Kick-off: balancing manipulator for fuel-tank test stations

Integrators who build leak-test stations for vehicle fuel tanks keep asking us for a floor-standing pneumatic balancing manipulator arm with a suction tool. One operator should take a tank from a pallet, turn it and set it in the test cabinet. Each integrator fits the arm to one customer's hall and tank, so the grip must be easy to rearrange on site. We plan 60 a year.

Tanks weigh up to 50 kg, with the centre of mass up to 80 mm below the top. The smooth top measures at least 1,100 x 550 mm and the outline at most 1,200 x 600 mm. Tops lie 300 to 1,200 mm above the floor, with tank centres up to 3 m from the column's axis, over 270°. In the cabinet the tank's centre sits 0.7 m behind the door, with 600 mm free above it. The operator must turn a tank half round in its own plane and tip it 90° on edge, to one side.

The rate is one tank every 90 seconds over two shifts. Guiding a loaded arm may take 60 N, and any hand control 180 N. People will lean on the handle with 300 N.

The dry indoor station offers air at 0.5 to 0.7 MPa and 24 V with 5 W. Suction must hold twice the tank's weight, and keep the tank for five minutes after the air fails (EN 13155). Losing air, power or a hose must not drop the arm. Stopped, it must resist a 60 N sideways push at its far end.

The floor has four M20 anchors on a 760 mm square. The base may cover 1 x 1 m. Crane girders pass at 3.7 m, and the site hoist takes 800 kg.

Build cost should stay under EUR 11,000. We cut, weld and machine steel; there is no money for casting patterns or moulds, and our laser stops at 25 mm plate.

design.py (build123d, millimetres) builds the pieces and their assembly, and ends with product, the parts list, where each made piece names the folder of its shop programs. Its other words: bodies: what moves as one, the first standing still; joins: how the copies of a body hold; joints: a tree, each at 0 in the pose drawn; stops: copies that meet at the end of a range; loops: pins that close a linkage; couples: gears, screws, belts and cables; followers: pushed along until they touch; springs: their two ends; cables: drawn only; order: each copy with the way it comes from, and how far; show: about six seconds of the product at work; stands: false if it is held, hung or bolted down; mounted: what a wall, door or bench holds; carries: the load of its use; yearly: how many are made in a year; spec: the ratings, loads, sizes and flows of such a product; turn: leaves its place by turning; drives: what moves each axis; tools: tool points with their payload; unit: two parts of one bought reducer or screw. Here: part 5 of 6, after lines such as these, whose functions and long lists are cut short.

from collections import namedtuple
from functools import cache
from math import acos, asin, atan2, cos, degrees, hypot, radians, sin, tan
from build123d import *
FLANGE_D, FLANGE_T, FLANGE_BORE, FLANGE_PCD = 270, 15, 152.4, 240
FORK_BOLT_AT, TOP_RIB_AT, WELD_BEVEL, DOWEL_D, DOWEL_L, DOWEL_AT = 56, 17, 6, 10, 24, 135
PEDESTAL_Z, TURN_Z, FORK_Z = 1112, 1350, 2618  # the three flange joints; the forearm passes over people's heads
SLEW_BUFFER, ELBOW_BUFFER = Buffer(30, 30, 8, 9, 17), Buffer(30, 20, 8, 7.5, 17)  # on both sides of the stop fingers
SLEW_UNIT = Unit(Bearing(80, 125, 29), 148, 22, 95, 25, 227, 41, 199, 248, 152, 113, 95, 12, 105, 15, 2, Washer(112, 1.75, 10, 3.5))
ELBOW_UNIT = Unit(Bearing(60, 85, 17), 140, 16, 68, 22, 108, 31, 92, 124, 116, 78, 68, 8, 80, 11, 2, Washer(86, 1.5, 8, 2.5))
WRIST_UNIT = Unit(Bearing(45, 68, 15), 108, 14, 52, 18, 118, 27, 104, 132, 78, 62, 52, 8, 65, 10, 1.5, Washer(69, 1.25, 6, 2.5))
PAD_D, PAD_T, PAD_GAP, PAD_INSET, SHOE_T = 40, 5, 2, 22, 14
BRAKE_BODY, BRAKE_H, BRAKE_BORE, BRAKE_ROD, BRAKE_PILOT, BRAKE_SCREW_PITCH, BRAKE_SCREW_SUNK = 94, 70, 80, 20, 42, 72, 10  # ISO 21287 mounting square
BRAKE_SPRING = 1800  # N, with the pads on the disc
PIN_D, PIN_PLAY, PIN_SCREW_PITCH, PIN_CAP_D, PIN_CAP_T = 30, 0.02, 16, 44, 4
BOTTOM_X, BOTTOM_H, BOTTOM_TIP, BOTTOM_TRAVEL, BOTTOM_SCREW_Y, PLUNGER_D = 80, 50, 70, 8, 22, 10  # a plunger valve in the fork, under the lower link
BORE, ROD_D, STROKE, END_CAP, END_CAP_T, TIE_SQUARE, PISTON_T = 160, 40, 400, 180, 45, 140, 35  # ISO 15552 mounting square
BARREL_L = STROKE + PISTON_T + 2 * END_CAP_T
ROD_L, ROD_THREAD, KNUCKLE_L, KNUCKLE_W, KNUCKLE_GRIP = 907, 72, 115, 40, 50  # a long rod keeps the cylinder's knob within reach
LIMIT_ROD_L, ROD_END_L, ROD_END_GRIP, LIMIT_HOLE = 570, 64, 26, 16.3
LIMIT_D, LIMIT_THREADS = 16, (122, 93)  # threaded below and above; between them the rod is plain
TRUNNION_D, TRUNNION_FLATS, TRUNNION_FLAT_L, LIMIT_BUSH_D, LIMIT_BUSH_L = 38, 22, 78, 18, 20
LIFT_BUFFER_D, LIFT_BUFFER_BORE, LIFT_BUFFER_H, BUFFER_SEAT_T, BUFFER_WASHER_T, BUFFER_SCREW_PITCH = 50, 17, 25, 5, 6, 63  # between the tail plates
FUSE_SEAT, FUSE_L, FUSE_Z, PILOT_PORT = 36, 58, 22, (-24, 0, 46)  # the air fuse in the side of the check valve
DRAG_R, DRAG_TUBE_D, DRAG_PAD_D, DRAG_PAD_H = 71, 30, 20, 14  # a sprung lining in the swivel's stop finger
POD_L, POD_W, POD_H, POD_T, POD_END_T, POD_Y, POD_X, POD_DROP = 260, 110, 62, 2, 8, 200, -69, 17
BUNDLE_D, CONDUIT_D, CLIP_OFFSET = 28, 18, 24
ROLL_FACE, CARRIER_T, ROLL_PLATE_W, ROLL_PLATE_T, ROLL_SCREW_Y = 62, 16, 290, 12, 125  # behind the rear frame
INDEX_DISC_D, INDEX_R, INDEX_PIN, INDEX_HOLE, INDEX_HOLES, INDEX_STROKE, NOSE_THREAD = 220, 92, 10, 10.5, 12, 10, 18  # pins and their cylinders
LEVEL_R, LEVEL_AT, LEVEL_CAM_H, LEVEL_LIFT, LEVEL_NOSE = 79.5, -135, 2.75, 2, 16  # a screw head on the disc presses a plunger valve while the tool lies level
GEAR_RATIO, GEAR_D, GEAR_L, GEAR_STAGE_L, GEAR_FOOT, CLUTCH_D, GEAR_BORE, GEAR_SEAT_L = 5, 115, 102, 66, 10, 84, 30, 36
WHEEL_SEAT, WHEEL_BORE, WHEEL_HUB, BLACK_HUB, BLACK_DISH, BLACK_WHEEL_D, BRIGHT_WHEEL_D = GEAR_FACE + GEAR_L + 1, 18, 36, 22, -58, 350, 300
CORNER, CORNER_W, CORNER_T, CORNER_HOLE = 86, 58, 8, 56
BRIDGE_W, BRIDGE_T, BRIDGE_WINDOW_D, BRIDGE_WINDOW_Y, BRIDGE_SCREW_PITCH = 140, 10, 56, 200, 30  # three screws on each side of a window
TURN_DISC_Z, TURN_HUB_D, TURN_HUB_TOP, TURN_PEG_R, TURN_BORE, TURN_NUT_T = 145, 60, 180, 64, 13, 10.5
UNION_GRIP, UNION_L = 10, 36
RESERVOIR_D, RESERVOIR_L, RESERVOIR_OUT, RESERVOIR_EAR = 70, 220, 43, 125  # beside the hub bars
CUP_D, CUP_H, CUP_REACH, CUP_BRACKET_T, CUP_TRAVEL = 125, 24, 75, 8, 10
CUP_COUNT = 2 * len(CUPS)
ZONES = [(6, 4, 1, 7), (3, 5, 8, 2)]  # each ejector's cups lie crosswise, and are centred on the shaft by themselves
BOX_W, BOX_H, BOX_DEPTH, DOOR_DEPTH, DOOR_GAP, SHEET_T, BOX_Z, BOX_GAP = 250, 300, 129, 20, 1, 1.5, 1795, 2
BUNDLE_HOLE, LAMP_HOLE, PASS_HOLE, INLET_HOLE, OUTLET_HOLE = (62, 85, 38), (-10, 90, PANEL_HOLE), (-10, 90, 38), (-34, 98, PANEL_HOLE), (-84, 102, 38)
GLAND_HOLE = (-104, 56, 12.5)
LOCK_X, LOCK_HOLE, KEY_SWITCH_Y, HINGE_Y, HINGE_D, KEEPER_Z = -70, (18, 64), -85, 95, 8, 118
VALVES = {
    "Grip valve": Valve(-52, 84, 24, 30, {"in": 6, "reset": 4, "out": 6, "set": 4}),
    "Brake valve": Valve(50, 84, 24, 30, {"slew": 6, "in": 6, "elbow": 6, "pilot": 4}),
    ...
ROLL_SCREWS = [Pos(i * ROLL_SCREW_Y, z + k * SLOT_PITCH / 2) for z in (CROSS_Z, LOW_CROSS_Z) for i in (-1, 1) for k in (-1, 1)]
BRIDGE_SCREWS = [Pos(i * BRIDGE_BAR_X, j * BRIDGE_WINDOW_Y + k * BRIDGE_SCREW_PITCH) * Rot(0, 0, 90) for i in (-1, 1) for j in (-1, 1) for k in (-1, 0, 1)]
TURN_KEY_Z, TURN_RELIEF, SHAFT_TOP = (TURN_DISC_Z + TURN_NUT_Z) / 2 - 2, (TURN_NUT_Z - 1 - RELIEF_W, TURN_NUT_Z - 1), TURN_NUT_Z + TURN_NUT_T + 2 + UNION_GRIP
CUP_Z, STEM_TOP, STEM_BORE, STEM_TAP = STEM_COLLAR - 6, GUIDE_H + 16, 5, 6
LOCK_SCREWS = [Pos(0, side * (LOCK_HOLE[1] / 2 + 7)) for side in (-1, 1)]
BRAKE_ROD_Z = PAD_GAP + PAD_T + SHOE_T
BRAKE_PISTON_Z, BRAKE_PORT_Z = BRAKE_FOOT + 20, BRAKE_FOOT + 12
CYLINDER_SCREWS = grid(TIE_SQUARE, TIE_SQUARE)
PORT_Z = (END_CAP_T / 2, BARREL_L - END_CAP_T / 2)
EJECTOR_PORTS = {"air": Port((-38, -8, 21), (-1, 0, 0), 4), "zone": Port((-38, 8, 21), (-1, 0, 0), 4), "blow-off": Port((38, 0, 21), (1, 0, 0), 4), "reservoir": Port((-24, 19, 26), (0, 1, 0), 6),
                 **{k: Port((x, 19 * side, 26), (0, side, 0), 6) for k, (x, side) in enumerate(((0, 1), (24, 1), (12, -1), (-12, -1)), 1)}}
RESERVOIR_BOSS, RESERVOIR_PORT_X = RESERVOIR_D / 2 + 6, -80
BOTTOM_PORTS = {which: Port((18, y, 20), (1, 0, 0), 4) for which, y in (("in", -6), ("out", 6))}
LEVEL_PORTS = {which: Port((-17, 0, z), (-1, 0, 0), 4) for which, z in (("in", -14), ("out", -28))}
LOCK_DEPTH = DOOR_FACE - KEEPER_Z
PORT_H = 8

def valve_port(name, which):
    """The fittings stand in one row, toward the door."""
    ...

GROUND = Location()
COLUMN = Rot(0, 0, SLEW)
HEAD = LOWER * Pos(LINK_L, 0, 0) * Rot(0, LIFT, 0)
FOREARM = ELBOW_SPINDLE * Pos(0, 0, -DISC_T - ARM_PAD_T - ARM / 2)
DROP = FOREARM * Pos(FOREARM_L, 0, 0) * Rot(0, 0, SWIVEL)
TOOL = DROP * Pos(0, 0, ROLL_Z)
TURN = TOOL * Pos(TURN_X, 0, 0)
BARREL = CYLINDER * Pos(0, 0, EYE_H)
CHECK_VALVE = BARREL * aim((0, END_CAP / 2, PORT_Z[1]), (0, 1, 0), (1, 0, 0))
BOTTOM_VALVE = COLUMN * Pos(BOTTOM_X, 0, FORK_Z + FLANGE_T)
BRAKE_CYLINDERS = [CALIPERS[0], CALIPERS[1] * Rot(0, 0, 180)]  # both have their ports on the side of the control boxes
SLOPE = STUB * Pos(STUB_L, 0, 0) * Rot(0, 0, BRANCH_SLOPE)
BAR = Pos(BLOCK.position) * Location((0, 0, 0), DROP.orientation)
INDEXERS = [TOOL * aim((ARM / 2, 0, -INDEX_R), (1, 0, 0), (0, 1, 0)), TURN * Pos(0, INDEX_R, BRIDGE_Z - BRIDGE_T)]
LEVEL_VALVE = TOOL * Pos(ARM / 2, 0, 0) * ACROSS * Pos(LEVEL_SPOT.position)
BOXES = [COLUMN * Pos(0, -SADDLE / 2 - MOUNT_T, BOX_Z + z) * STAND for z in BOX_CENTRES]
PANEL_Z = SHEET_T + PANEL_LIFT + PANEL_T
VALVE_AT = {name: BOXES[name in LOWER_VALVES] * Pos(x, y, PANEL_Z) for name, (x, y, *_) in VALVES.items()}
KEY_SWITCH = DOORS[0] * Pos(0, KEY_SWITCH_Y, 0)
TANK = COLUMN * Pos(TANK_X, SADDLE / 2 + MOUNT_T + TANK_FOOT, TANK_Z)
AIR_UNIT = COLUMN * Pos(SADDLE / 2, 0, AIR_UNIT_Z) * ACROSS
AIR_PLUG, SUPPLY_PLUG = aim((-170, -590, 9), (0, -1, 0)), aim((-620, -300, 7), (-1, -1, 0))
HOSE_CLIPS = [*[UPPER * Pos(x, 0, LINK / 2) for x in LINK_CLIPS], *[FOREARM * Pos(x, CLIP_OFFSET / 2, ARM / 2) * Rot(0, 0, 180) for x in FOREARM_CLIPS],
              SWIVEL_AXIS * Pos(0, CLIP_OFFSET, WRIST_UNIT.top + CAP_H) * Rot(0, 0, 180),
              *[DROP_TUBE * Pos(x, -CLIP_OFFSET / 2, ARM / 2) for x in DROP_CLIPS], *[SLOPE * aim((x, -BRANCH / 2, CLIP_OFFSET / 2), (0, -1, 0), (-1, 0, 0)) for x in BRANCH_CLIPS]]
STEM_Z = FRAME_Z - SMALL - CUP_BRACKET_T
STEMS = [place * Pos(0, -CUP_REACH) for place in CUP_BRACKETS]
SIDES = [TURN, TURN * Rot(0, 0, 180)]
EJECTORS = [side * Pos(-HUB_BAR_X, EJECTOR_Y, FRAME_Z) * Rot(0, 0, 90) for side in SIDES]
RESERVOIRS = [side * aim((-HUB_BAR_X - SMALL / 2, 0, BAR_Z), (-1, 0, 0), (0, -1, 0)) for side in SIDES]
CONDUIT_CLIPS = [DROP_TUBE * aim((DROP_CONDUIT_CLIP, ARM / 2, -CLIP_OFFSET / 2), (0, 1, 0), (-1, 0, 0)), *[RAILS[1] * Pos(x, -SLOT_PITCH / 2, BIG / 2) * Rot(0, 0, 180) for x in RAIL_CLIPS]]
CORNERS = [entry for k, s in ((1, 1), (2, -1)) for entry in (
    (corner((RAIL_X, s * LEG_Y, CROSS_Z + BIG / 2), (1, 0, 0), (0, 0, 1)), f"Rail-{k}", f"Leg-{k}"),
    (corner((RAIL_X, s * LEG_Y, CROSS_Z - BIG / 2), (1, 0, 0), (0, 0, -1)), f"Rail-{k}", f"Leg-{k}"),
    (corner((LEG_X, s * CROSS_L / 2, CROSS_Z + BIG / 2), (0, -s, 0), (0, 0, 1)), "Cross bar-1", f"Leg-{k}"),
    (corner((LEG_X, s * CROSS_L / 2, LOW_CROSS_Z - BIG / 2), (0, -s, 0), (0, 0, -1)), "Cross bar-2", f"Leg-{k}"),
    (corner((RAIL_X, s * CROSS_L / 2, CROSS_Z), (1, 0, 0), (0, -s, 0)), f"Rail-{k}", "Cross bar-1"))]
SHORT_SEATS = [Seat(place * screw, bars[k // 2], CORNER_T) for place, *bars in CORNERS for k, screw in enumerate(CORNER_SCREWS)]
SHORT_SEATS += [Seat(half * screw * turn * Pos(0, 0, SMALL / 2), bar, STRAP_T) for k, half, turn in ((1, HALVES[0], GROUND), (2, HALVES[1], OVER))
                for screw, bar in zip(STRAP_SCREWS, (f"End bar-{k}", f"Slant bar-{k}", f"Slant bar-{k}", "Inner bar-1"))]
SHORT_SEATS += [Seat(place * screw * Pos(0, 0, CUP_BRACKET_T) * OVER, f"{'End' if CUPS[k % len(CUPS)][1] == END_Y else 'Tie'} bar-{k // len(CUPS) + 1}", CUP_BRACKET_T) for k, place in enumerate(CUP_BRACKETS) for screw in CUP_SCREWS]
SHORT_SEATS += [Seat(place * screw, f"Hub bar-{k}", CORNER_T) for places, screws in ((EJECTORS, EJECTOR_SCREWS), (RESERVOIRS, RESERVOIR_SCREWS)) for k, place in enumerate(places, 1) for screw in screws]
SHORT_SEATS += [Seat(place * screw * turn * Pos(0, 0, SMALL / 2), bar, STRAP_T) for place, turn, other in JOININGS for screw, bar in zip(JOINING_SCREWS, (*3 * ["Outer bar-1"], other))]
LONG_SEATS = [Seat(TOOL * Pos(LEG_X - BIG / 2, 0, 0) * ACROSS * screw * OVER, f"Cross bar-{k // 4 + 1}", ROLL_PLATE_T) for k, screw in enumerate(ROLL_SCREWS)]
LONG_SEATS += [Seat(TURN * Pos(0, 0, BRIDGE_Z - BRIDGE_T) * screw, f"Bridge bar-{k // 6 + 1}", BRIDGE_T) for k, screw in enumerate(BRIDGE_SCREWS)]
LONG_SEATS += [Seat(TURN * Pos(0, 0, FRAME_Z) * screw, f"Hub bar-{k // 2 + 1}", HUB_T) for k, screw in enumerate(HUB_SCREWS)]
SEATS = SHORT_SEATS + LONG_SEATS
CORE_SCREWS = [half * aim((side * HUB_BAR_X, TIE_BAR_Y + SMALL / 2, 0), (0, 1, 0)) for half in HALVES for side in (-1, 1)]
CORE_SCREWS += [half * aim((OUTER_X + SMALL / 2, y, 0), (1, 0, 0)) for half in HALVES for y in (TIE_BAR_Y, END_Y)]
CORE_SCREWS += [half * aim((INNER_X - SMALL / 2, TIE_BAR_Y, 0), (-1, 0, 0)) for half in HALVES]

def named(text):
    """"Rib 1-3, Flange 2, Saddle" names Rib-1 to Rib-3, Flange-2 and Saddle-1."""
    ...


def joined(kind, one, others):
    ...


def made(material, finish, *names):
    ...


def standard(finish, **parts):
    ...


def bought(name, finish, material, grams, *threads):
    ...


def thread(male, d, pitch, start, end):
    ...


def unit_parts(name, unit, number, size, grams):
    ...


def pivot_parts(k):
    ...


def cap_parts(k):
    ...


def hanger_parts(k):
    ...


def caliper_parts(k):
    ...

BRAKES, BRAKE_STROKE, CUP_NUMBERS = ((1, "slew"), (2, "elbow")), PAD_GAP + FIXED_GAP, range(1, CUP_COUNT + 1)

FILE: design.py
INDEX_FORCE = [round(pressure * 0.7854 * (25 ** 2 - INDEX_PIN ** 2) - 25) for pressure in (0.5, 0.6)]

S235, S355, C45, CRMO, HARD = "mild steel S235", "structural steel S355", "steel C45", "alloy steel 42CrMo4", "bearing steel 100Cr6"
AL, PROFILE, STAINLESS, PU = "aluminium 6061-T6", "aluminium 6063-T6", "stainless steel 304", "polyurethane rubber"
YELLOW, GREY, BLACK, ZINC = "#f5ae42 paint", "#a3a999 paint", "blackened steel", "zinc steel"
PANEL_THREAD = thread(True, 22, 1, 0, -10)
PORT_THREAD = thread(True, 26.44, 1.814, 0, -12)
LIFT_CYLINDER = f"tie-rod air cylinder {BORE} x {STROKE}, rod lengthened by 300, low-friction seals, 1 MPa"
BRAKE_CYLINDER = f"spring-applied compact air cylinder {BRAKE_BORE} x 10, {BRAKE_SPRING} N, released from 0.42 MPa, 1 MPa"
ROLL_GEAR = f"planetary gearbox size {GEAR_D}, {GEAR_RATIO}:1 for a handwheel, 195 N m, self-locking by a load-holding clutch, hollow output {GEAR_BORE}"
BOTTOM_PLUNGER = f"ball-plunger valve 3/2 M5, normally open, shuts after 2 mm of its {BOTTOM_TRAVEL} mm travel"
LEVEL_PLUNGER = f"plunger valve 3/2 M5 with a nose M{LEVEL_NOSE} x 1.5, normally shut, opens after 1 mm of its {2 * LEVEL_LIFT} mm travel"
LINK_ROLLER = "sealed spherical roller bearing 22206-2RS, 30 x 62 x 25"
HINGE = "weld-on hinge 8 x 40 with a headed, riveted pin"
FRAME_SEATS, FRAME_LONG = 4 * len(CORNERS), len(ROLL_SCREWS) + len(BRIDGE_SCREWS)
STRAP_SEAT, CUP_SEAT, ROLL_SEAT = FRAME_SEATS + 1, FRAME_SEATS + 9, len(SHORT_SEATS) + 1
EJECTOR_SEAT = CUP_SEAT + 2 * CUP_COUNT
RESERVOIR_SEAT, JOINING_SEAT = EJECTOR_SEAT + 4, EJECTOR_SEAT + 8
BRIDGE_SEAT, HUB_SEAT = ROLL_SEAT + len(ROLL_SCREWS), ROLL_SEAT + FRAME_LONG


# ================================================================ hoses and wires
def via(body, frame, *points):
    return [(body, (frame * Pos(*point)).position) for point in points]


def run(d, finish, *legs, bend=500):
    """A hose or wire along corners, each rounded by the widest bend that fits."""
    bodies, points = zip(*[corner for leg in legs for corner in leg])
    lines = [b - a for a, b in zip(points, points[1:])]
    turns = [0, *[tan(radians(u.get_angle(v)) / 2) for u, v in zip(lines, lines[1:])], 0]
    fits = [line.length / max(a + b, 1e-9) for line, a, b in zip(lines, turns, turns[1:])]
    marks = [(bodies[0], points[0], lines[0])]
    for k in range(1, len(lines)):
        radius, into, out = min(bend, fits[k - 1], fits[k]), lines[k - 1].normalized(), lines[k].normalized()
        marks.append((bodies[k], points[k] - into * radius * turns[k], into))
        if turns[k] > 0.6:
            marks.append((bodies[k], points[k] + (out - into).normalized() * radius * (hypot(1, turns[k]) - 1), into + out))
        marks.append((bodies[k], points[k] + out * radius * turns[k], out))
    marks.append((bodies[-1], points[-1], lines[-1]))
    marks = [mark for mark, later in zip(marks, marks[1:]) if (later[1] - mark[1]).length > 1] + marks[-1:]
    return {"d": d, "finish": finish, "through": [[body, [round(v, 2) for v in point], [round(v, 4) for v in along.normalized()]] for body, point, along in marks]}


def port(name, which, height):
    """From a valve's port toward the door, up to a height over the back of its box."""
    x, y, z = valve_port(name, which)
    return via("column", VALVE_AT[name], (x, y, z + PORT_H), (x, y, height - PANEL_Z))


def lane(hole, dx, dz, *heights):
    """Points on a line through a hole of the boxes; heights are from the middle of the lower box."""
    return via("column", BOXES[1], *[(hole[0] + dx, y, hole[1] + dz) for y in heights])


def tube(start, *legs, finish=None):
    """From a valve's port, in that port's size."""
    d = VALVES[start[0]].ports[start[1]]
    return run(d, finish or BLUE, *legs, bend=5 * d)


def jumper(start, end, height, finish=None):
    return tube(start, port(*start, height), port(*end, height)[::-1], finish=finish)


def riser(start, end, dx, dz, low, high):
    """From the lower box into the upper one."""
    return tube(start, port(*start, low), lane(PASS_HOLE, dx, dz, 118, 180), port(*end, high)[::-1])


def feeder(start, dx, dz, height):
    """From a port of the upper box into the bundle's mouth."""
    return tube(start, port(*start, height), lane(BUNDLE_HOLE, dx, dz, BUNDLE_START - 26, BUNDLE_START))


def descent(start, dx, dz, height, corner):
    """The corners from a port of the upper box down into the lower one."""
    return port(*start, height) + lane(PASS_HOLE, dx, dz, 180, 118) + via("column", BOXES[1], corner)


def outlet(dx, dz):
    """The corners out through the floor of the lower box."""
    return lane(OUTLET_HOLE, dx, dz, FLOOR_Y + 28, FLOOR_Y + 4, FLOOR_Y - 6, FLOOR_Y - 55)


def mouth(frame, port, reach, body="cup frame"):
    """The corners from a port, straight out of it."""
    return via(body, frame, port.mouth, Vector(port.mouth) + Vector(port.way) * reach)


def shaft_tube(side, lane_x, lane_y, low, x, frame, port, reach):
    """From the union down the turn shaft, under the hub plate, and up at x to a port."""
    body, point = mouth(frame, port, reach)[1]
    _, y, z = (side.inverse() * Pos(point)).position
    rise = y if x > 0 else y - 12
    return run(4, AMBER, via("cup frame", side, (lane_x, lane_y, SHAFT_TOP + 4), (lane_x, lane_y, low), (x, rise, low), (x, rise, z)), mouth(frame, port, reach)[::-1], bend=20)


def cup_tube(zone, which, reach, *corners):
    """The two zones cross each other, so each has a height of its own."""
    cup, z = ZONES[zone][which - 1], ZONE_Z[zone]
    return run(6, AMBER, mouth(EJECTORS[zone], EJECTOR_PORTS[which], reach), via("cup frame", TURN, *[(x, y, z) for x, y in corners]),
               via("cup frame", STEMS[cup - 1], (0, 0, z - STEM_Z)), via(f"cup {cup}", STEMS[cup - 1], (0, 0, STEM_TOP + 14)), bend=40)


def clipped(body, k, along):
    return via(body, HOSE_CLIPS[k - 1], (along, CLIP_OFFSET, BUNDLE_D / 2 + 3))


def in_conduit_clip(k, *along):
    return via("drop tube" if k == 1 else "tool frame", CONDUIT_CLIPS[k - 1], *[(x, CLIP_OFFSET, CONDUIT_D / 2 + 3) for x in along])


WRAP, RUBBER, AMBER, ORANGE, BLUE, RED = "#7c7f80 plastic", "black rubber", "#f0cc4a plastic", "#e8673a plastic", "#3f7fd0 plastic", "#b8261c plastic"
BUNDLE_START, BUNDLE_END, ZONE_Z = 432, 320, (12, 26)
FLOOR_Y, CORD_END = -BOX_H / 2, (-92, -122, 96)

SUPPLY_HOSES = [
    run(12, ORANGE, via("pedestal", AIR_PLUG, (0, 0, 0), (0, 0, -80)), via("pedestal", GROUND, (-160, -430, 62), (-110, -300, 90), (50, -265, 150), (160, -130, 310), (125, 30, 620), (125, 130, 900)),
        via("column", COLUMN, (90, 300, 1200)), via("column", TANK, (0, 107, -300), (0, 107, -100))),
    run(12, AMBER, via("column", TANK, (97, 0, 10), (170, 0, 10)), via("column", AIR_UNIT, (70, 0, 109), (70, 0, 62))),
    run(14, RUBBER, via("column", AIR_UNIT, (-78, 0, 36), (-140, 0, 36)), via("column", COLUMN, (200, -150, 1610), (140, -170, 1510), (100, -200, 1410)),
        lane(INLET_HOLE, -1, 0, FLOOR_Y - 85, FLOOR_Y + 9), port("Manifold", "in", INLET_HOLE[1])[::-1]),
]
# The working line, wide enough to lose no more than 0.015 MPa at full speed, and the check valve's pilot.
CYLINDER_HOSES = [
    run(d, AMBER, start, via("column", COLUMN, (-175, -190 + dy, 1445 + dz)), via("barrel", BARREL, (-55 + dz, -130 + dy, 100), (-55 + dz, -130 + dy, 440)),
        via("barrel", CHECK_VALVE, (-270 + dz, -55 + dy, z), (-140, 0, z), (x, 0, z)), bend=200)
    for d, start, dy, dz, (x, _, z) in (
        (16, port("Blocking valve", "out", 100) + outlet(-3, 7), 0, 0, (-FUSE_SEAT - FUSE_L, 0, FUSE_Z)), (4, descent(("Zone valve", "check"), -8, 5, 97, (-3, -49, 80)) + outlet(11, -2), 4, -20, PILOT_PORT))]
# Twelve tubes in one wrap: handle air, run, brake command, elbow brake, grip command, ejector air, load, unload and release commands, blow-off, and both zone signals.
BUNDLE = run(
    BUNDLE_D, WRAP, lane(BUNDLE_HOLE, 0, 0, BUNDLE_START, 530), via("column", COLUMN, (110, -165, 2640), (70, -120, 2800), (-70, -120, 2960), (-215, -190, 3150), (-70, 110, 3180), (140, 85, 3040)),
    clipped("upper link", 1, -90), clipped("upper link", 2, 90), via("head", HEAD, (-90, 90, 220), (130, 115, 235), (440, 75, 275)), via("forearm", FOREARM, (150, -60, 235), (265, -12, 47)),
    clipped("forearm", 4, -50), clipped("forearm", 5, 90), clipped("forearm", 5, -120), via("drop tube", DROP, (-260, 110, -20), (-47, -12, -245), (-47, -12, -950), (-197, -12, -979)),
    via("drop tube", SLOPE, (140, -42, -12), (BUNDLE_END, -42, -12)), bend=300)
# Eight tubes: air, zone signal and blow-off of each ejector, and one to each index pin. The loop behind the legs is the slack for the roll.
TOOL_CONDUIT = run(
    CONDUIT_D, RUBBER, via("drop tube", SLOPE, (140, -52, 12)), via("drop tube", DROP, (-110, -60, -820), (40, -75, -870), (10, -70, -1100)), in_conduit_clip(1, 70, 10, -10, -70),
    via("tool frame", TOOL, (-70, -170, 90), (-10, -400, -80), (270, -410, -120)), in_conduit_clip(2, 90, 10), in_conduit_clip(3, -10, -80),
    via("tool frame", TURN, (-130, -250, 260), (-60, -90, 350), (0, 0, 350), (0, 0, SHAFT_TOP + UNION_L - UNION_GRIP), (0, 0, SHAFT_TOP + 4)), bend=250)
BRAKE_PORT = (0, BRAKE_BODY / 2 + 16, BRAKE_PORT_Z)
BRAKE_HOSES = [
    run(6, RUBBER, descent(("Brake valve", "slew"), 11, -6, 71, (12, 8, 60)) + outlet(9, 7), via("slew caliper", BRAKE_CYLINDERS[0], (-20, 130, BRAKE_PORT_Z + 90), (0, 120, BRAKE_PORT_Z), BRAKE_PORT), bend=60),
    run(6, AMBER, via("head", HEAD, (255, -21, 195), (256, -112, 105)), via("elbow caliper", BRAKE_CYLINDERS[1], (0, 100, BRAKE_PORT_Z), BRAKE_PORT), bend=60),
]
# The release command leaves the wrap beside the fork, and comes back over the bottom valve.
BOTTOM_HOSES = [run(4, RUBBER, via("column", COLUMN, (106, -158, z), (BOTTOM_X + 18 + reach, -100, FORK_Z + FLANGE_T + 20)), mouth(BOTTOM_VALVE, BOTTOM_PORTS[which], reach, "column")[::-1], bend=20)
                for which, reach, z in (("in", 22, 2650), ("out", 32, 2662))]
# Each button has a tube in and a tube out. One box: grip, load, release, turn index; the other: unload, roll index, brake, stop.
HANDLE_HOSES = [
    *[run(15, RUBBER, via("drop tube", SLOPE, (BUNDLE_END, -42, -12 - 8 * side)), via("drop tube", BAR, (POD_X, 12 * side, -48), (POD_X, 84 * side, -48)), bend=56) for side in (1, -1)],
    *[run(4, BLUE, via("drop tube", BAR, *[(POD_X + x, side * y, z) for x, y in corners]), bend=20) for side in (1, -1) for z in (-45.5, -50.5) for corners in (
        [(-2, 84), (-2, 106.5)], [(2, 84), (2, 96), (20, 114), (20, 147), (2, 165)], [(6, 84), (6, 92), (34, 116), (34, 228), (5, 228)], [(-6, 84), (-6, 92), (-38, 116), (-38, 284), (-15, 284)])],
]
INDEX_HOSES = [
    run(4, RUBBER, in_conduit_clip(1, -15), via("drop tube", TOOL, (4, -45, 350), (4, -45, 280), (-20, -85, 200), (-20, -85, -INDEX_R)), via("drop tube", INDEXERS[0], (-27, 0, -50)), bend=60),
    *[run(4, RUBBER, in_conduit_clip(1, -15), via("drop tube", TOOL, (x, -45, 350), (x, -45, 280), (x, -100, 200)), mouth(LEVEL_VALVE, LEVEL_PORTS[which], 27, "drop tube")[::-1], bend=25) for which, x in (("in", 16), ("out", 10))],
    run(4, RUBBER, in_conduit_clip(3, -15), via("tool frame", TURN, (-110, -270, 125), (-85, -200, 90), (-85, 20, 60), (-85, INDEX_R, 48)), via("tool frame", INDEXERS[1], (-27, 0, -50)), bend=40),
]
# Six tubes down the hollow shaft, three to each ejector; and from each ejector to its reservoir and four cups.
VACUUM_HOSES = [
    *[shaft_tube(side, *lanes, ejector, EJECTOR_PORTS[which], reach) for side, ejector in zip(SIDES, EJECTORS)
      for which, lanes, reach in (("air", (0, 4.2, -52, -10), 20), ("zone", (-3.65, 2.1, -52, -22), 36), ("blow-off", (3.65, 2.1, -52, 15), 24))],
    *[run(6, AMBER, mouth(ejector, EJECTOR_PORTS["reservoir"], 44), via("cup frame", reservoir, *[(RESERVOIR_PORT_X, RESERVOIR_BOSS + up, RESERVOIR_OUT) for up in (24, 0)]), bend=30) for ejector, reservoir in zip(EJECTORS, RESERVOIRS)],
    cup_tube(0, 1, 116, (-205, -300)), cup_tube(0, 2, 36), cup_tube(0, 3, 30, (40, 200)), cup_tube(0, 4, 90, (100, 60), (100, -110)),
    cup_tube(1, 1, 91, (180, -60), (180, 110)), cup_tube(1, 2, 33, (122, -240)), cup_tube(1, 3, 50), cup_tube(1, 4, 90, (-100, -60), (-100, 300)),
]
# The tubes and wires in the boxes
PANEL_TUBES = [
    jumper(("Manifold", "booster"), ("Booster", "in"), 105), jumper(("Booster", "out"), ("Blocking valve", "in"), 113),
    jumper(("Manifold", "empty"), ("Empty regulator", "in"), 85), jumper(("Manifold", "load"), ("Load regulator", "in"), 89),
    jumper(("Empty regulator", "out"), ("Selector valve", "empty"), 110), jumper(("Load regulator", "out"), ("Selector valve", "load"), 86),
    jumper(("Selector valve", "out"), ("Ramp valve", "in"), 69), jumper(("Ramp valve", "out"), ("Booster", "pilot"), 78),
    jumper(("Blocking valve", "bleed"), ("Set-down valve", "in"), 73), jumper(("Set-down valve", "out"), ("Selector valve", "return"), 100),
    jumper(("Signal manifold", "enable"), ("Enable valve", "in"), 105), jumper(("Signal manifold", "grip"), ("Grip valve", "in"), 86),
    jumper(("Signal manifold", "brake"), ("Brake valve", "in"), 81), jumper(("Signal manifold", "load"), ("Load valve", "in"), 67),
    jumper(("Signal manifold", "switch"), ("Pressure switch", "air"), 63), jumper(("Zone valve", "set"), ("Load valve", "set"), 67),
    jumper(("Load valve", "latched"), ("Zone valve", "latched"), 64), jumper(("Zone valve", "both"), ("Vacuum switch", "both"), 82),
    jumper(("Release valve", "grip"), ("Grip valve", "reset"), 90), jumper(("Release valve", "load"), ("Load valve", "reset"), 101),
    riser(("Manifold", "signals"), ("Signal manifold", "in"), 3, 7, 86, 74), riser(("Selector valve", "pilot"), ("Load valve", "out"), -2, -9, 92, 71),
    riser(("Blocking valve", "pilot"), ("Zone valve", "lift"), -7, -11, 69, 67), riser(("Set-down valve", "pilot"), ("Zone valve", "set-down"), -4, -2, 65, 55),
    riser(("Set-down valve", "sense"), ("Release valve", "sense"), 12, 0, 82, 62),
    feeder(("Enable valve", "out"), 8, 6, 72), feeder(("Zone valve", "run"), 0, -4, 70), feeder(("Brake valve", "pilot"), 6, -3, 70),
    feeder(("Brake valve", "elbow"), 5, -9, 69), feeder(("Grip valve", "set"), -10, -1, 60), feeder(("Grip valve", "out"), -7, 7, 76),
    feeder(("Zone valve", "button"), 4, 2, 67), feeder(("Zone valve", "unload"), -5, -5, 77), feeder(("Release valve", "in"), -1, 5, 81),
    feeder(("Release valve", "blow-off"), 2, 9, 68), feeder(("Zone valve", "zone 1"), -3, 11, 88), feeder(("Zone valve", "zone 2"), -3, 1, 69),
]
WIRES = [
    run(6, RUBBER, via("pedestal", SUPPLY_PLUG, (0, 0, 0), (0, 0, -170)), via("pedestal", GROUND, (-390, -150, 120), (-220, -210, 700)), via("column", COLUMN, (-100, -230, 1200)),
        lane(GLAND_HOLE, 0, 0, FLOOR_Y - 70, FLOOR_Y - 24, FLOOR_Y + 10, FLOOR_Y + 35), via("column", BOXES[1], (-104, -70, 90), (-104, 122, 90)), lane(PASS_HOLE, -12, 1, 122, 178),
        via("column", BOXES[0], (-50, -122, 96), CORD_END), bend=120),
    *[run(2, colour, via("column", BOXES[0], (CORD_END[0], CORD_END[1], CORD_END[2] + dz), (-104 - dz, -122, 96 + dz), (-104 - dz, -100, 90 + 3 * dz)), port("Fuse terminal", which, high)[::-1], bend=10)
      for which, high, colour, dz in (("+ in", 69, RED, -1.5), ("- in", 68, BLUE, 1.5))],
    # The key switch's two wires reach the door through a loop beside the hinges.
    *[run(2, RED, port(*start), via("column", BOXES[0], (70 + dx, -120 - dx, 112), (106 + dx, -120 - dx, 112), (106 + dx, 30, 112)),
          via("upper door", BOXES[0], (106 + dx, 30, 140), (106 + dx, KEY_SWITCH_Y - dx, 140), (60, KEY_SWITCH_Y - dx, 140), (24, KEY_SWITCH_Y - dx, 96)), via("upper door", KEY_SWITCH, (0, -dx, -54), (0, -dx, -36)), bend=10)
      for start, dx in ((("Battery", "+ key", 94), 3), (("Enable valve", "+", 58), -3))],
    jumper(("Fuse terminal", "+ out"), ("Battery", "+ in"), 104, RED), jumper(("Battery", "+ warning"), ("Load valve", "switch in"), 86, RED),
    jumper(("Load valve", "switch out"), ("Vacuum switch", "in"), 61, RED), jumper(("Vacuum switch", "in link"), ("Pressure switch", "in"), 57, RED),
    jumper(("Pressure switch", "out"), ("Vacuum switch", "out link"), 63, RED), jumper(("Fuse terminal", "- out"), ("Battery", "- in"), 108),
    jumper(("Enable valve", "-"), ("Battery", "- valve"), 90),
    *[run(2, colour, port(*start, high), via("column", BOXES[0], (x, 100, high), (LAMP_HOLE[0] + dx, 120, LAMP_HOLE[1]), (LAMP_HOLE[0] + dx, BOX_H / 2 - 12, LAMP_HOLE[1])), bend=10)
      for start, x, high, dx, colour in ((("Vacuum switch", "out"), 4, 66, 4, RED), (("Battery", "- lamp"), 18, 95, -4, BLUE))],
]
# Air: 0.5 to 0.7 MPa from the works main, over the receiver and the filter-regulator, set to 0.6 MPa, to the manifold; 150 l/min on average, 800 in a full-speed lift.
# Lift: one of two regulators (0.322 MPa empty, 0.414 with 50 kg) pilots the booster, which feeds the rod side over blocking valve, air fuse and check valve.
# The booster's feedback is inside it, so no failed tube can raise the pressure. If the working line or a pilot is lost, the fuse on the cylinder shuts at 0.6 m/s and holds the arm;
# it does the same in a run upward. The run signal holds the check valve open.
# Grip: the button sets the grip valve, which feeds both ejectors. Each zone of four cups is centred on the part and holds 3,400 N by itself at -85 kPa.
# Load: the zone valve passes the load button only while both zones are over -60 kPa, at which each holds 50 kg twice over when it stands upright. That sets the load valve,
# which turns the selector to the load regulator; the ramp valve brings that pressure on in 2 s. The load valve stays set, whatever the vacuum does, until the part is released.
# The zone valve opens the blocking valve on: run, and not unload, and not (load valve set and a zone weak). So a weak zone stops the lift with the balance kept.
# Unload: while the button is held, the set-down valve bleeds the cylinder into the empty regulator, which relieves it. A hanging part sinks at 0.07 m/s and stays gripped;
# on a supported one the bleed ends at the empty pressure, and the arm floats. It works with a weak zone too.
# Release: its button is fed by the unload button in the other box, so it takes both hands. Its air passes the bottom valve (the arm is not on its lower buffer) and the release valve
# (the cylinder is under 0.335 MPa, so the part is supported), at any roll. It then resets grip valve and load valve, and blows off.
# Brakes: springs close them, with 195 N m at the slew and 120 at the elbow at a friction of 0.28; the brake valve's air holds them open, and the brake button vents its pilot.
# The swivel's drag pad, pressed with 600 N, holds 12 N m and more, and gives way to 15 N at the handlebar.
# Index: springs put both pins in. The roll pin has a latching button. The turn pin is out only while its button is held and the level valve is pressed,
# so the tool cannot be turned while it is rolled, and rolling it shoots the pin. Both buttons are fed from the run signal.
# Stop: the stop button, the key switch or a supply under 0.45 MPa vents the run signal: the cylinder is blocked, both brakes close, and the vacuum stays.
# Without air, the knob on the check valve lowers the load.
# 24 V, 0.2 A, from a two-core cord over the fuse to the battery, which carries everything for three hours without the mains, so a part can still be set down.
# From the battery, over the key switch: the enable valve, which feeds all buttons. Ahead of the key: the signal tower with its buzzer, behind the load valve's switch (a part is carried)
# and then the pressure switch (supply under 0.48 MPa) and the vacuum switch (a zone under -60 kPa, while the part holds to -13) in parallel.
CABLES = [*SUPPLY_HOSES, *CYLINDER_HOSES, BUNDLE, TOOL_CONDUIT, *BRAKE_HOSES, *BOTTOM_HOSES, *HANDLE_HOSES, *INDEX_HOSES, *VACUUM_HOSES, *PANEL_TUBES, *WIRES]

product = {
    "name": "Pneumatic balancing manipulator with suction tool",
    "yearly": 60,
    "pieces": {
        **made(S235, "#5c4840 paint", "Floor plate"),
        **made(S235, YELLOW, "Base plate", "Pedestal tube", "Gusset", "Rib", "Slew finger", "Finger rib", "Caliper shelf", "Caliper back", "Caliper jaw", "Slew caliper plate", "Elbow caliper plate",
               "Column tube", "Bracket top", "Bracket web", "Foot lug", "Saddle", "Box mount", "Tank mount", "Air unit strap", "Fork flange", "Fork rib", "Cheek tie", "Limiter lug", "Forearm end",
               "Forearm pad", "Forearm rib", "Swivel cap", "Elbow collar", "Shoe guide", "Drop flange", "Drop foot", "Branch stub", "Branch", "Handle block", "Button box", "Button box end", "Button box inner end",
               "Bar sleeve", "Bar collar"),

        **made(S355, YELLOW, "Flange", "Housing flange", "Top flange", "Slew housing", "Slew disc", "Turning flange", "Fork cheek", "Lower link", "Upper link", "Link boss", "Tail plate", "Limiter foot", "Head cheek", "Elbow housing",
               "Elbow finger", "Elbow disc", "Forearm", "Wrist housing", "Swivel finger", "Stop disc", "Drop tube", "Clamp plate", "Branch plate", "Handlebar", "Roll carrier", "Roll disc", "Roll plate",
               "Turn hub", "Turn disc", "Gear flange"),
        # The 42CrMo4 bar comes quenched and tempered.
        **made(CRMO, "steel", "Link pin", "Cylinder pin", "Trunnion"),
        **made(CRMO, YELLOW, "Slew spindle", "Elbow spindle", "Swivel spindle", "Roll spindle"),
        **made(S355, ZINC, "Turn shaft", "Shaft flange", "Buffer seat", "Buffer washer"),
        **made(S355, BLACK, "Elbow stop block"),
        **made(C45, ZINC, "Brake shoe", "Guide post"),
        **made(C45, BLACK, "Limit rod"),
        **made(S235, ZINC, "Pin cap", "Inner spacer", "Side spacer", "Knuckle spacer", "Turn spacer", "Upper panel", "Lower panel", "Panel spacer"),
        **made("steel DC01", GREY, "Upper box", "Lower box", "Upper door", "Lower door"),
        **made(S235, GREY, "Lock keeper"),
        **made(STAINLESS, "stainless steel", "Button lid", "Caliper shim"),
        **made("stainless steel 303", "stainless steel", "Cup stem"),
        **made("brass C360", "brass", "Cup guide"),
        **made("spring steel", ZINC, "Cup spring", "Drag spring"),
        **made(C45, BLACK, "Slew stop sleeve", "Stop sleeve", "Tall stop sleeve"),
        **made(PROFILE, "aluminium", "Leg", "Cross bar", "Rail", "Bridge bar", "Outer bar", "Inner bar", "End bar", "Slant bar", "Tie bar", "Hub bar"),
        **made(AL, "aluminium", "Bridge plate", "Turn housing", "Hub plate", "Corner strap", "Joining plate", "Cup bracket"),
        # Screws of M8 and over are of class 8.8 at least; every screw without a locking nut is set with medium threadlocker.
        **standard(BLACK, Levelling_screw="ISO4026 M20x35", Base_bolt="ISO4017 M20x50", Flange_bolt="ISO4017 M12x50", Caliper_bolt="ISO4017 M12x60", Flange_nut="ISO7040 M12", Slew_screw="ISO4762 M12x35",
                   Slew_stop_bolt="ISO4017 M12x55", Slew_stop_nut="ISO7040 M12", Stop_bolt="ISO4017 M10x40", Tall_stop_bolt="ISO4017 M10x45", Stop_nut="ISO7040 M10", Roll_stop_screw="ISO4762 M8x16",
                   Pin_screw="ISO4762 M6x16", Eye_screw="ISO4762 M16x40", Limiter_screw="ISO4017 M16x35", Brake_screw="ISO4762 M8x70", Jaw_screw="ISO7380 M6x20", Limiter_nut="ISO4032 M16", Limiter_locknut="ISO7040 M16",
                   Elbow_lid_screw="ISO4762 M6x40", Elbow_screw="ISO4762 M12x45", Swivel_screw="ISO4762 M10x30", Roll_screw="ISO10642 M10x25", Slot_screw="ISO4762 M8x16",
                   Long_slot_screw="ISO4762 M8x20", Turn_housing_screw="ISO4762 M6x16", Hub_screw="ISO4762 M8x20", Tank_screw="ISO4762 M8x12", Stop_block_screw="ISO4762 M8x25", Gear_screw="ISO4762 M6x25",
                   Buffer_screw="ISO4762 M5x12", Bottom_valve_screw="ISO4762 M5x16", Level_cam_screw="ISO7380 M5x16"),
        **standard(YELLOW, Cheek_screw="ISO7380 M6x12"),
        **standard(ZINC, Tie_bolt="ISO4017 M10x25", Cap_screw="ISO4762 M4x25", Clamp_bolt="ISO4017 M10x80", Lid_screw="ISO7380 M4x8", Wheel_screw="ISO4762 M6x16", Bridge_screw="ISO7380 M8x80",
                   Leg_screw="ISO4762 M8x70", Core_screw="ISO4762 M8x45", Guide_nut="ISO4035 M20x1.5", Stem_washer="ISO7089 M10", Stem_nut="ISO7040 M10", Lock_screw="ISO7380 M4x6", Tongue_screw="ISO7380 M4x8",
                   Box_screw="ISO4762 M6x20", Valve_screw="ISO4762 M4x8", Air_unit_screw="ISO4762 M6x12", Clip_screw="ISO7380 M5x8"),
        **standard("steel", Dowel=f"ISO2338 {DOWEL_D}x{DOWEL_L}", Turn_bearing_inner="BEARING 6005", Turn_bearing_outer="BEARING 6005"),
        **unit_parts("Slew", SLEW_UNIT, 32016, 16, 1280), **unit_parts("Elbow", ELBOW_UNIT, 32912, 12, 280), **unit_parts("Wrist", WRIST_UNIT, 32909, 9, 180),
        "Link bearing inner": bought(LINK_ROLLER, "steel", HARD, 110),
        "Link bearing outer": bought(LINK_ROLLER, "steel", HARD, 230),
        "Grease nipple": bought("grease nipple DIN 71412 A M8", ZINC, C45, 5, thread(True, 8, 1.25, 0, -6)),
        "Slew buffer": bought("polyurethane stop buffer 30 x 30, 80 Shore A, between two steel plates, stud M8", "black rubber", PU, 55, thread(True, 8, 1.25, 0, -SLEW_BUFFER.stud)),
        "Elbow buffer": bought("polyurethane stop buffer 30 x 20, 80 Shore A, between two steel plates, stud M8", "black rubber", PU, 42, thread(True, 8, 1.25, 0, -ELBOW_BUFFER.stud)),
        "Lift buffer": bought(f"polyurethane spring ISO 10069 {LIFT_BUFFER_D} x {LIFT_BUFFER_BORE} x {LIFT_BUFFER_H}, 90 Shore A", "black rubber", PU, 54),
        "Limiter bush": bought(f"PTFE-lined plain bush {LIMIT_D} x {LIMIT_BUSH_D} x {LIMIT_BUSH_L}", "brass", "phosphor bronze", 10),
        "Limiter bolt": bought("hexagon bolt ISO 4014 M16x80, 8.8, plain shank 42", BLACK, "bolt steel 23MnB4", 160, thread(True, 16, 2, -42, -80)),
        "Drag pad": bought(f"friction lining plug {DRAG_PAD_D} x {DRAG_PAD_H}", "#3a3430 plastic", "bakelite", 9),
        "Brake pad": bought(f"friction lining pad {PAD_D} x {PAD_T}", "#3a3430 plastic", "bakelite", 13),
        "Brake cylinder": bought(BRAKE_CYLINDER, "aluminium", AL, 1350),
        "Brake piston": bought(BRAKE_CYLINDER, "chrome", C45, 450, thread(False, 10, 1.5, BRAKE_ROD_Z, BRAKE_ROD_Z + 18)),
        "Lift cylinder": bought(LIFT_CYLINDER, "aluminium", AL, 12500, *[thread(False, 16, 2, (*tuple(p.position)[:2], 0), (*tuple(p.position)[:2], 26)) for p in CYLINDER_SCREWS],
                                *[thread(False, 16, 2, (*tuple(p.position)[:2], BARREL_L), (*tuple(p.position)[:2], BARREL_L - 26)) for p in CYLINDER_SCREWS[2:]],
                                *[thread(False, 26.44, 1.814, (0, END_CAP / 2, z), (0, END_CAP / 2 - 16, z)) for z in PORT_Z]),
        "Lift rod": bought(LIFT_CYLINDER, "chrome", C45, 10160, thread(True, 36, 2, 0, -ROD_THREAD)),
        "Rear eye": bought(f"rear eye mounting for a {BORE} cylinder, with spherical plain bearing, pin {PIN_D}", "#3b3d40 paint", "ductile iron", 6500),
        "Knuckle": bought(f"rod eye M36 x 2 with spherical plain bearing, pin {PIN_D}", "#6d6f75 paint", C45, 1500, thread(False, 36, 2, -KNUCKLE_L, KNUCKLE_GRIP + 6 - KNUCKLE_L)),
        "Rod nut": bought("piston rod nut M36 x 2", ZINC, C45, 130, thread(False, 36, 2, 0, 14)),
        "Silencer": bought("sintered exhaust silencer G3/4", "brass", "sintered bronze", 80, PORT_THREAD),
        "Load check valve": bought("pilot-operated check valve G3/4 to G1/2, with a manual bleed on the cylinder's side", "aluminium", AL, 260, PORT_THREAD,
                                   thread(False, 20.96, 1.814, (-FUSE_SEAT, 0, FUSE_Z), (14 - FUSE_SEAT, 0, FUSE_Z))),
        "Air fuse": bought("two-way air fuse G1/2, tube 16, shuts over 1000 l/min and opens again by itself", "aluminium", AL, 90, thread(True, 20.96, 1.814, 0, -10)),
        "Bottom valve": bought(BOTTOM_PLUNGER, "aluminium", AL, 90),
        "Bottom plunger": bought(BOTTOM_PLUNGER, "chrome", STAINLESS, 25),
        "Level valve": bought(LEVEL_PLUNGER, "aluminium", AL, 45, thread(True, LEVEL_NOSE, 1.5, 0, CARRIER_T)),
        "Level plunger": bought(LEVEL_PLUNGER, "chrome", STAINLESS, 20),
        "Rod end": bought("rod end SI16, female M16", ZINC, C45, 200, thread(False, 16, 2, -ROD_END_L, ROD_END_GRIP + 4 - ROD_END_L)),
        "Push button": bought("pneumatic push-button valve 3/2, 22 mm, with guard", "#e8b64c plastic", "PA6-GF30", 60, PANEL_THREAD),
        "Latching button": bought("pneumatic push-on push-off valve 3/2, 22 mm, with guard", "#e8b64c plastic", "PA6-GF30", 65, PANEL_THREAD),
        "Stop button": bought("pneumatic latching mushroom valve 3/2, 22 mm, vents when struck", "#c0281e plastic", "PA6-GF30", 70, PANEL_THREAD),
        "Key switch": bought("key switch 22 mm, 24 V 2 A", "chrome", "zinc", 60, PANEL_THREAD),
        "Lamp": bought("signal tower 50 mm with buzzer, 24 V 2 W", "white plastic", "PC", 150, PANEL_THREAD),
        "Lamp lens": bought("signal tower 50 mm with buzzer, 24 V 2 W", "#f0a848 plastic", "PC", 30),
        "Panel nut": bought("ring nut M22 x 1", "black plastic", "PA6-GF30", 2, thread(False, 22, 1, 0, 5)),
        "Roll key": bought("parallel key DIN 6885 A 8 x 7 x 32", "steel", C45, 13),
        "Wheel key": bought("parallel key DIN 6885 A 6 x 6 x 16", "steel", C45, 4),
        "Roll gearbox": bought(ROLL_GEAR, BLACK, C45, 4800),
        "Roll gear output": bought(ROLL_GEAR, "steel", CRMO, 480),
        "Roll gear input": bought(ROLL_GEAR, "steel", CRMO, 380, thread(False, 6, 1, WHEEL_SEAT + BLACK_HUB - 1, WHEEL_SEAT + BLACK_HUB - 15)),
        "Turn key": bought("parallel key DIN 6885 A 8 x 7 x 56", "steel", C45, 24),
        "Roll handwheel": bought(f"dished three-spoke handwheel {BLACK_WHEEL_D}, steel hub, bore {WHEEL_BORE} with keyway", "black plastic", "bakelite", 1400),
        "Turn handwheel": bought(f"dished three-spoke handwheel {BRIGHT_WHEEL_D}, bore 25 with keyway", "chrome", "aluminium A356", 1000),
        "Wheel washer": bought("handwheel washer 6.4 x 28 x 3", ZINC, S235, 14),
        "Turn locknut": bought("self-locking slotted nut GUK M25 x 1.5", ZINC, C45, 40, thread(False, 25, 1.5, 0, TURN_NUT_T)),
        **{f"{axis} index cylinder": bought(f"locating-pin air cylinder 25 x {INDEX_STROKE}, sprung out, {nose} nose", "stainless steel", STAINLESS, 170, thread(True, 22, 1.5, 0, NOSE_THREAD)) for axis, nose in (("Roll", "short"), ("Turn", "long"))},
        **{f"{axis} index pin": bought(f"locating-pin air cylinder 25 x {INDEX_STROKE}, sprung out, {nose} nose", "chrome", C45, 50) for axis, nose in (("Roll", "short"), ("Turn", "long"))},
        "Nose nut": bought("cylinder nose nut M22 x 1.5", ZINC, S235, 25, thread(False, 22, 1.5, 0, NOSE_THREAD - BRIDGE_T)),
        "Corner bracket": bought(f"die-cast corner bracket {CORNER} x {CORNER} x {CORNER_W}, slot 8", "aluminium", "aluminium A380", 280),
        "Profile cap": bought("profile end cap 60 x 60 with barbed pins", "#4a4c4c plastic", "PA6", 12),
        "Small profile cap": bought("profile end cap 40 x 40 with a barbed pin", "black plastic", "PA6", 6),
        "Slot nut": bought("slide-in slot nut M8, slot 8", ZINC, S235, 9, thread(False, 8, 1.25, -1, -7.7)),
        "Clip nut": bought("slide-in slot nut M5, slot 8", ZINC, S235, 11, thread(False, 5, 0.8, -1, -7.7)),
        "Conduit union": bought(f"swivelling conduit union {CONDUIT_D}, female M25 x 1.5", "black plastic", "PA6", 20, thread(False, 25, 1.5, 0, -UNION_GRIP)),
        "Ejector": bought("air-saving vacuum ejector -85 kPa with filter, check valve, blow-off and a vacuum sensing valve set to -60 kPa", "#34363a plastic", "PBT-GF30", 160),
        "Vacuum reservoir": bought("vacuum reservoir 0.75 l with strap", "#34363a paint", AL, 330, thread(False, 9.73, 0.907, (0, RESERVOIR_BOSS, RESERVOIR_OUT), (0, RESERVOIR_BOSS - 10, RESERVOIR_OUT))),
        "Vacuum gauge": bought("vacuum gauge 40, G1/8, with a red and a green field", "black plastic", "brass C360", 60, thread(True, 9.73, 0.907, 0, -6)),
        "Stem fitting": bought("push-in fitting M5, tube 6", "white plastic", "brass C360", 4, thread(True, 5, 0.8, 0, -4)),
        "Suction cup": bought(f"suction cup {CUP_D} with M10 insert", "#b9bdc0 plastic", "silicone", 130, thread(False, 10, 1.5, 0, -14)),
        "Hinge pin half": bought(HINGE, GREY, S235, 13),
        "Hinge door half": bought(HINGE, GREY, S235, 10),
        "Door lock": bought("flush quarter-turn cabinet lock with detent", "chrome", "zinc", 90, *[thread(False, 4, 0.7, (0, p.position.Y, 0), (0, p.position.Y, 5.2)) for p in LOCK_SCREWS]),
        "Lock cam": bought("flush quarter-turn cabinet lock with detent", "#9a6a60 plastic", "zinc", 20, thread(False, 4, 0.7, -LOCK_DEPTH - 2.8, 7 - LOCK_DEPTH)),
        "Lock tongue": bought("cam tongue 45 with a 6 mm square", ZINC, S235, 15),
        "Empty regulator": bought("relieving precision regulator G1/4 with front gauge, 0.01 to 0.8 MPa, lockable", "aluminium", "aluminium A380", 330),
        "Load regulator": bought("relieving precision regulator G1/4 with front gauge, 0.01 to 0.8 MPa, lockable", "aluminium", "aluminium A380", 330),
        "Selector valve": bought("air-piloted 3/2 selector valve G1/4, with a tee in one inlet", "#d8d8d2 paint", "aluminium A380", 190),
        "Ramp valve": bought("one-way throttle M5 with a 30 ml volume, fills in 2 s", "#d8d8d2 paint", "aluminium A380", 90),
        "Zone valve": bought("air logic block M5 with two AND and three NOT elements on one sub-base", "#d8d8d2 paint", "aluminium A380", 260),
        "Load valve": bought("3/2 memory valve M5 with two air pilots, two outlets and a spool-position switch 24 V 1 A", "#d8d8d2 paint", "aluminium A380", 150),
        "Pressure switch": bought("pressure switch 0.1 to 0.6 MPa, closes under 0.48 MPa, 24 V 1 A", "#34363a plastic", "PBT-GF30", 90),
        "Vacuum switch": bought("pressure switch on the vacuum signal, closes under 0.3 MPa, 24 V 1 A", "#34363a plastic", "PBT-GF30", 100),
        "Enable valve": bought("solenoid valve 3/2 G1/8, shut and venting without current, 24 V 3 W", "#d8d8d2 paint", "aluminium A380", 160),
        "Fuse terminal": bought("terminal block with fuse 0.5 A, 24 V", "#8d9296 plastic", "PA6 V0", 40),
        "Battery": bought("DC buffer module 24 V with NiMH battery 0.7 Ah, charger and output fuse 0.5 A", "#8d9296 plastic", "PC V0", 420),
        "Booster": bought("relieving volume booster G1/2, 1:1, with internal feedback", "aluminium", "aluminium A380", 750),
        "Blocking valve": bought("air-loss lock-up valve G1/2, shuts under a pilot pressure of 0.45 MPa, with a tee in its outlet", "#d8d8d2 paint", "aluminium A380", 480),
        "Set-down valve": bought("air-piloted 2/2 valve G1/8, normally shut, with a 2 mm throttle and a tee in its inlet", "#d8d8d2 paint", "aluminium A380", 130),
        "Manifold": bought("air manifold, G1/2 to four outlets", "#3f6fb0 paint", AL, 220),
        "Signal manifold": bought("air manifold, G1/4 to five outlets", "#3f6fb0 paint", AL, 130),
        "Brake valve": bought("adjustable air-piloted 3/2 valve G1/8, opens under a pilot pressure of 0.45 MPa, two outlets", "#d8d8d2 paint", "aluminium A380", 130),
        "Release valve": bought("adjustable pressure sequence valve M5, passes only under 0.335 MPa at its sensing port, three outlets", "#d8d8d2 paint", "aluminium A380", 120),
        "Grip valve": bought("3/2 memory valve G1/8 with two air pilots", "#d8d8d2 paint", "aluminium A380", 130),
        "Gland": bought("cable gland M12 x 1.5 for cords of 3 to 6.5", "black plastic", "PA6", 4, thread(True, 12, 1.5, 0, -8)),
        "Gland nut": bought("gland nut M12 x 1.5", "black plastic", "PA6", 1, thread(False, 12, 1.5, 0, 5)),
        "Handle grommet": bought("push-in rubber bush for a 22 hole in an 8 wall", "black rubber", "rubber NBR", 4),
        "Grommet": bought("rubber grommet for a 38 hole", "black rubber", "rubber NBR", 5),
        "Wide grommet": bought("rubber grommet for a 38 hole in a 5 wall", "black rubber", "rubber NBR", 7),
        "Small grommet": bought("rubber grommet for a 22 hole", "black rubber", "rubber NBR", 3),
        "Air tank": bought("air receiver 6 l, 1.25 MPa, with shut-off, check valve, safety valve and drain", "#8e9294 paint", S235, 4600),
        "Air unit": bought("filter-regulator with gauge and mist separator G1/2", "#e2e2dc paint", "aluminium A380", 950),
        "Air plug": bought("quick-coupling plug NW 7.2 for tube 12", "brass", "brass C360", 35),
        "Supply plug": bought("keyed plug M12, A-coded, 24 V 4 A", "black plastic", "PA6", 15),
        "Hose clip": bought(f"lined P-clip {BUNDLE_D}", ZINC, "steel DC01", 18),
        "Conduit clip": bought(f"lined P-clip {CONDUIT_D}", ZINC, "steel DC01", 13),
    },
    "bodies": {
        "pedestal": named("Floor plate"),
        "column": named(
            "Column tube, Flange 2, Top flange, Dowel 3-6, Rib 5-11, Flange bolt 9-22, Caliper bolt 1-2, Flange nut 9-24, Slew spindle, Slew bearing cone 1-2, Slew tab washer, Slew locknut, Turning flange, Slew screw 1-8, "
            f"Slew finger, Finger rib, Slew buffer 1-2, {hanger_parts(1)}, Slew caliper plate, Bracket top, Bracket web, Foot lug 1-2, Saddle 1-4, Box mount, Tank mount, Air unit strap, Fork flange, Fork cheek 1-2, "
            f"Fork rib 1-4, Cheek tie 1-3, Bottom valve, Bottom valve screw 1-2, {pivot_parts(1)}, {pivot_parts(2)}, Cylinder pin 1, {cap_parts(5)}, Upper box, Lower box, Lock keeper 1-2, Hinge pin half 1-4, Upper panel, Lower panel, "
            f"Panel spacer 1-8, Box screw 1-8, {', '.join(VALVES)}, Valve screw 1-{2 * len(VALVES)}, Grommet 1-2, Wide grommet, Small grommet, Gland, Gland nut, Lamp, Lamp lens, Panel nut 10, Air tank, Tank screw 1-4, Air unit, Air unit screw 1-2"),
        "lower link": named(f"Lower link, Link boss 1, Link boss 3, Tail plate 1-2, Link bearing outer 1-2, Link bearing outer 5-6, Cylinder pin 2, {cap_parts(6)}, Knuckle spacer 1-2"),
        "upper link": named("Upper link, Link boss 2, Link boss 4, Link bearing outer 3-4, Link bearing outer 7-8, Hose clip 1-2, Clip screw 1-2"),
        "head": named(f"Head cheek 1-2, Cheek screw 1-8, Cheek tie 4, Elbow housing, Elbow finger, Elbow buffer 1-2, Elbow bearing cup 1-2, Elbow seal, Elbow collar, Elbow lid screw 1-4, Elbow caliper plate, {hanger_parts(2)}, {pivot_parts(3)}, {pivot_parts(4)}"),
        "barrel": named("Lift cylinder, Rear eye, Eye screw 1-4, Silencer, Load check valve, Air fuse, Limiter foot, Limiter lug 1-2, Limiter screw 1-2, Limiter bolt, Limiter locknut"),
        "rod": named("Lift rod, Knuckle, Rod nut"),
        "limiter": named("Limit rod, Rod end, Limiter nut 1-5"),
        "trunnion": named(f"Trunnion, Limiter bush, Buffer seat 1-2, Buffer screw 1-4, Lift buffer 1-2, Buffer washer 1-2, {cap_parts(7)}"),
        "forearm": named("Forearm, Forearm end, Forearm pad, Forearm rib 1-4, Elbow spindle, Elbow bearing cone 1-2, Elbow tab washer, Elbow locknut, Elbow disc, Elbow screw 1-4, Elbow stop block, Stop block screw 1-2, "
                         "Wrist housing 1, Swivel finger, Drag spring, Drag pad, Wrist bearing cup 1-2, Wrist seal 1, Swivel cap, Cap screw 1-6, Hose clip 3-5, Clip screw 3-5"),
        "drop tube": named(
            "Drop tube, Drop flange, Drop foot, Stop disc, Swivel screw 1-4, Swivel spindle, Wrist bearing cone 1-2, Wrist tab washer 1, Wrist locknut 1, Stop sleeve 1-2, Stop bolt 1-2, Stop nut 1-2, Clamp plate 1-2, "
            "Clamp bolt 1-8, Branch plate, Branch stub, Branch, Handle block, Handlebar 1-2, Bar collar 1-2, Bar sleeve 1-2, Button box 1-2, Button box end 1-2, Button box inner end 1-2, Button lid 1-2, Lid screw 1-8, Push button 1-5, "
            "Latching button 1-2, Stop button, Panel nut 1-8, Handle grommet 1-2, Roll carrier, Wrist housing 2, Gear flange, Wrist bearing cup 3-4, Wrist seal 2, Roll gearbox, Gear screw 1-8, Roll stop screw 1, Roll index cylinder, "
            "Level valve, Hose clip 6-7, Conduit clip 1, Clip screw 6-8"),
        "roll wheel": named("Roll gear input, Wheel key, Roll handwheel, Wheel washer, Wheel screw"),
        "tool frame": named(
            "Roll plate, Roll disc, Roll spindle, Wrist bearing cone 3-4, Wrist tab washer 2, Wrist locknut 2, Roll stop screw 2, Level cam screw, Roll screw 1-4, Roll key, Roll gear output, Conduit clip 2-3, Clip nut 1-2, Clip screw 9-10, Leg 1-2, Leg screw 1-12, "
            f"Cross bar 1-2, Rail 1-2, Bridge bar 1-2, Corner bracket 1-{len(CORNERS)}, Profile cap 1-6, Slot nut 1-{FRAME_SEATS}, Slot screw 1-{FRAME_SEATS}, Slot nut {ROLL_SEAT}-{HUB_SEAT - 1}, "
            f"Long slot screw 1-{FRAME_LONG}, Bridge screw 1-4, Bridge plate, Turn housing, Turn housing screw 1-4, Turn bearing outer 1-2, Turn index cylinder, Nose nut, Tall stop sleeve 1, Tall stop bolt 1, Stop nut 3"),
        "cup frame": named(
            "Hub plate, Hub screw 1-4, Turn shaft, Shaft flange, Turn bearing inner 1-2, Turn spacer, Turn key, Turn hub, Turn disc, Turn handwheel, Turn locknut, Conduit union, Tall stop sleeve 2, Tall stop bolt 2, Stop nut 4, Outer bar, Small profile cap, "
            f"Inner bar, End bar 1-2, Slant bar 1-2, Tie bar 1-2, Hub bar 1-2, Core screw 1-{len(CORE_SCREWS)}, Corner strap 1-2, Joining plate 1-4, Ejector 1-2, Vacuum reservoir 1-2, Vacuum gauge 1-2, "
            f"Cup bracket 1-{CUP_COUNT}, Cup guide 1-{CUP_COUNT}, Guide nut 1-{CUP_COUNT}, Cup spring 1-{CUP_COUNT}, "
            f"Slot nut {STRAP_SEAT}-{ROLL_SEAT - 1}, Slot screw {STRAP_SEAT}-{ROLL_SEAT - 1}, Slot nut {HUB_SEAT}-{len(SEATS)}, Long slot screw {FRAME_LONG + 1}-{len(LONG_SEATS)}"),
        **{f"cup {k}": named(f"Cup stem {k}, Stem washer {k}, Stem nut {k}, Stem fitting {k}, Suction cup {k}") for k in CUP_NUMBERS},
        "bottom plunger": named("Bottom plunger"),
        "level plunger": named("Level plunger"),
        **{f"{axis} caliper": named(caliper_parts(k)) for k, axis in BRAKES},
        **{f"{axis} shoe": named(f"Brake piston {k}, Brake shoe {k}, Brake pad {k + 2}") for k, axis in BRAKES},
        "roll pin": named("Roll index pin"),
        "turn pin": named("Turn index pin"),
        "upper door": named("Upper door, Hinge door half 1-2, Door lock 1, Lock screw 1-2, Key switch, Panel nut 9"),
        "lower door": named("Lower door, Hinge door half 3-4, Door lock 2, Lock screw 3-4"),
        "upper cam": named("Lock cam 1, Lock tongue 1, Tongue screw 1"),
        "lower cam": named("Lock cam 2, Lock tongue 2, Tongue screw 2"),
    },
    # Welds are MAG fillets with a throat of 0.7 times the thinner wall, but TIG on the boxes and the handlebar. The housing flange is welded right through
    # from both faces, and the toes there and at the forearm pad are ground smooth. The fork's cheeks have a leg of 10 on their flange, which leaves the bolts' seats flat.
    # Brake linings and lift buffers are bonded.
    "joins": [
        *joined("weld", "Pedestal tube", "Base plate, Flange 1, Gusset 1-4, Rib 1-4"), *joined("weld", "Base plate", "Gusset 1-4"), *joined("weld", "Flange 1", "Rib 1-4"),
        *joined("weld", "Slew housing", "Housing flange, Slew disc"), *joined("weld", "Turning flange", "Slew finger, Finger rib"), *joined("weld", "Slew finger", "Finger rib"),
        *joined("weld", "Column tube", "Flange 2, Top flange, Rib 5-11, Bracket top, Bracket web, Saddle 1-4"), *joined("weld", "Flange 2", "Rib 5-7, Bracket web"), *joined("weld", "Top flange", "Rib 8-11"),
        *joined("weld", "Bracket top", "Bracket web, Foot lug 1-2"), *joined("weld", "Box mount", "Saddle 1-2, Air unit strap"), *joined("weld", "Tank mount", "Saddle 3-4, Air unit strap"),
        *joined("weld", "Fork flange", "Fork cheek 1-2, Fork rib 1-4"), *joined("weld", "Fork cheek 1", "Fork rib 1-2, Cheek tie 1-3"), *joined("weld", "Fork cheek 2", "Fork rib 3-4, Cheek tie 1-3"),
        *joined("weld", "Lower link", "Link boss 1, Link boss 3, Tail plate 1-2"), *joined("weld", "Link boss 1", "Tail plate 1-2"), *joined("weld", "Upper link", "Link boss 2, Link boss 4"),
        *joined("weld", "Head cheek 1-2", "Elbow housing, Cheek tie 4"), *joined("weld", "Elbow housing", "Elbow finger"), *joined("weld", "Limiter foot", "Limiter lug 1-2"),
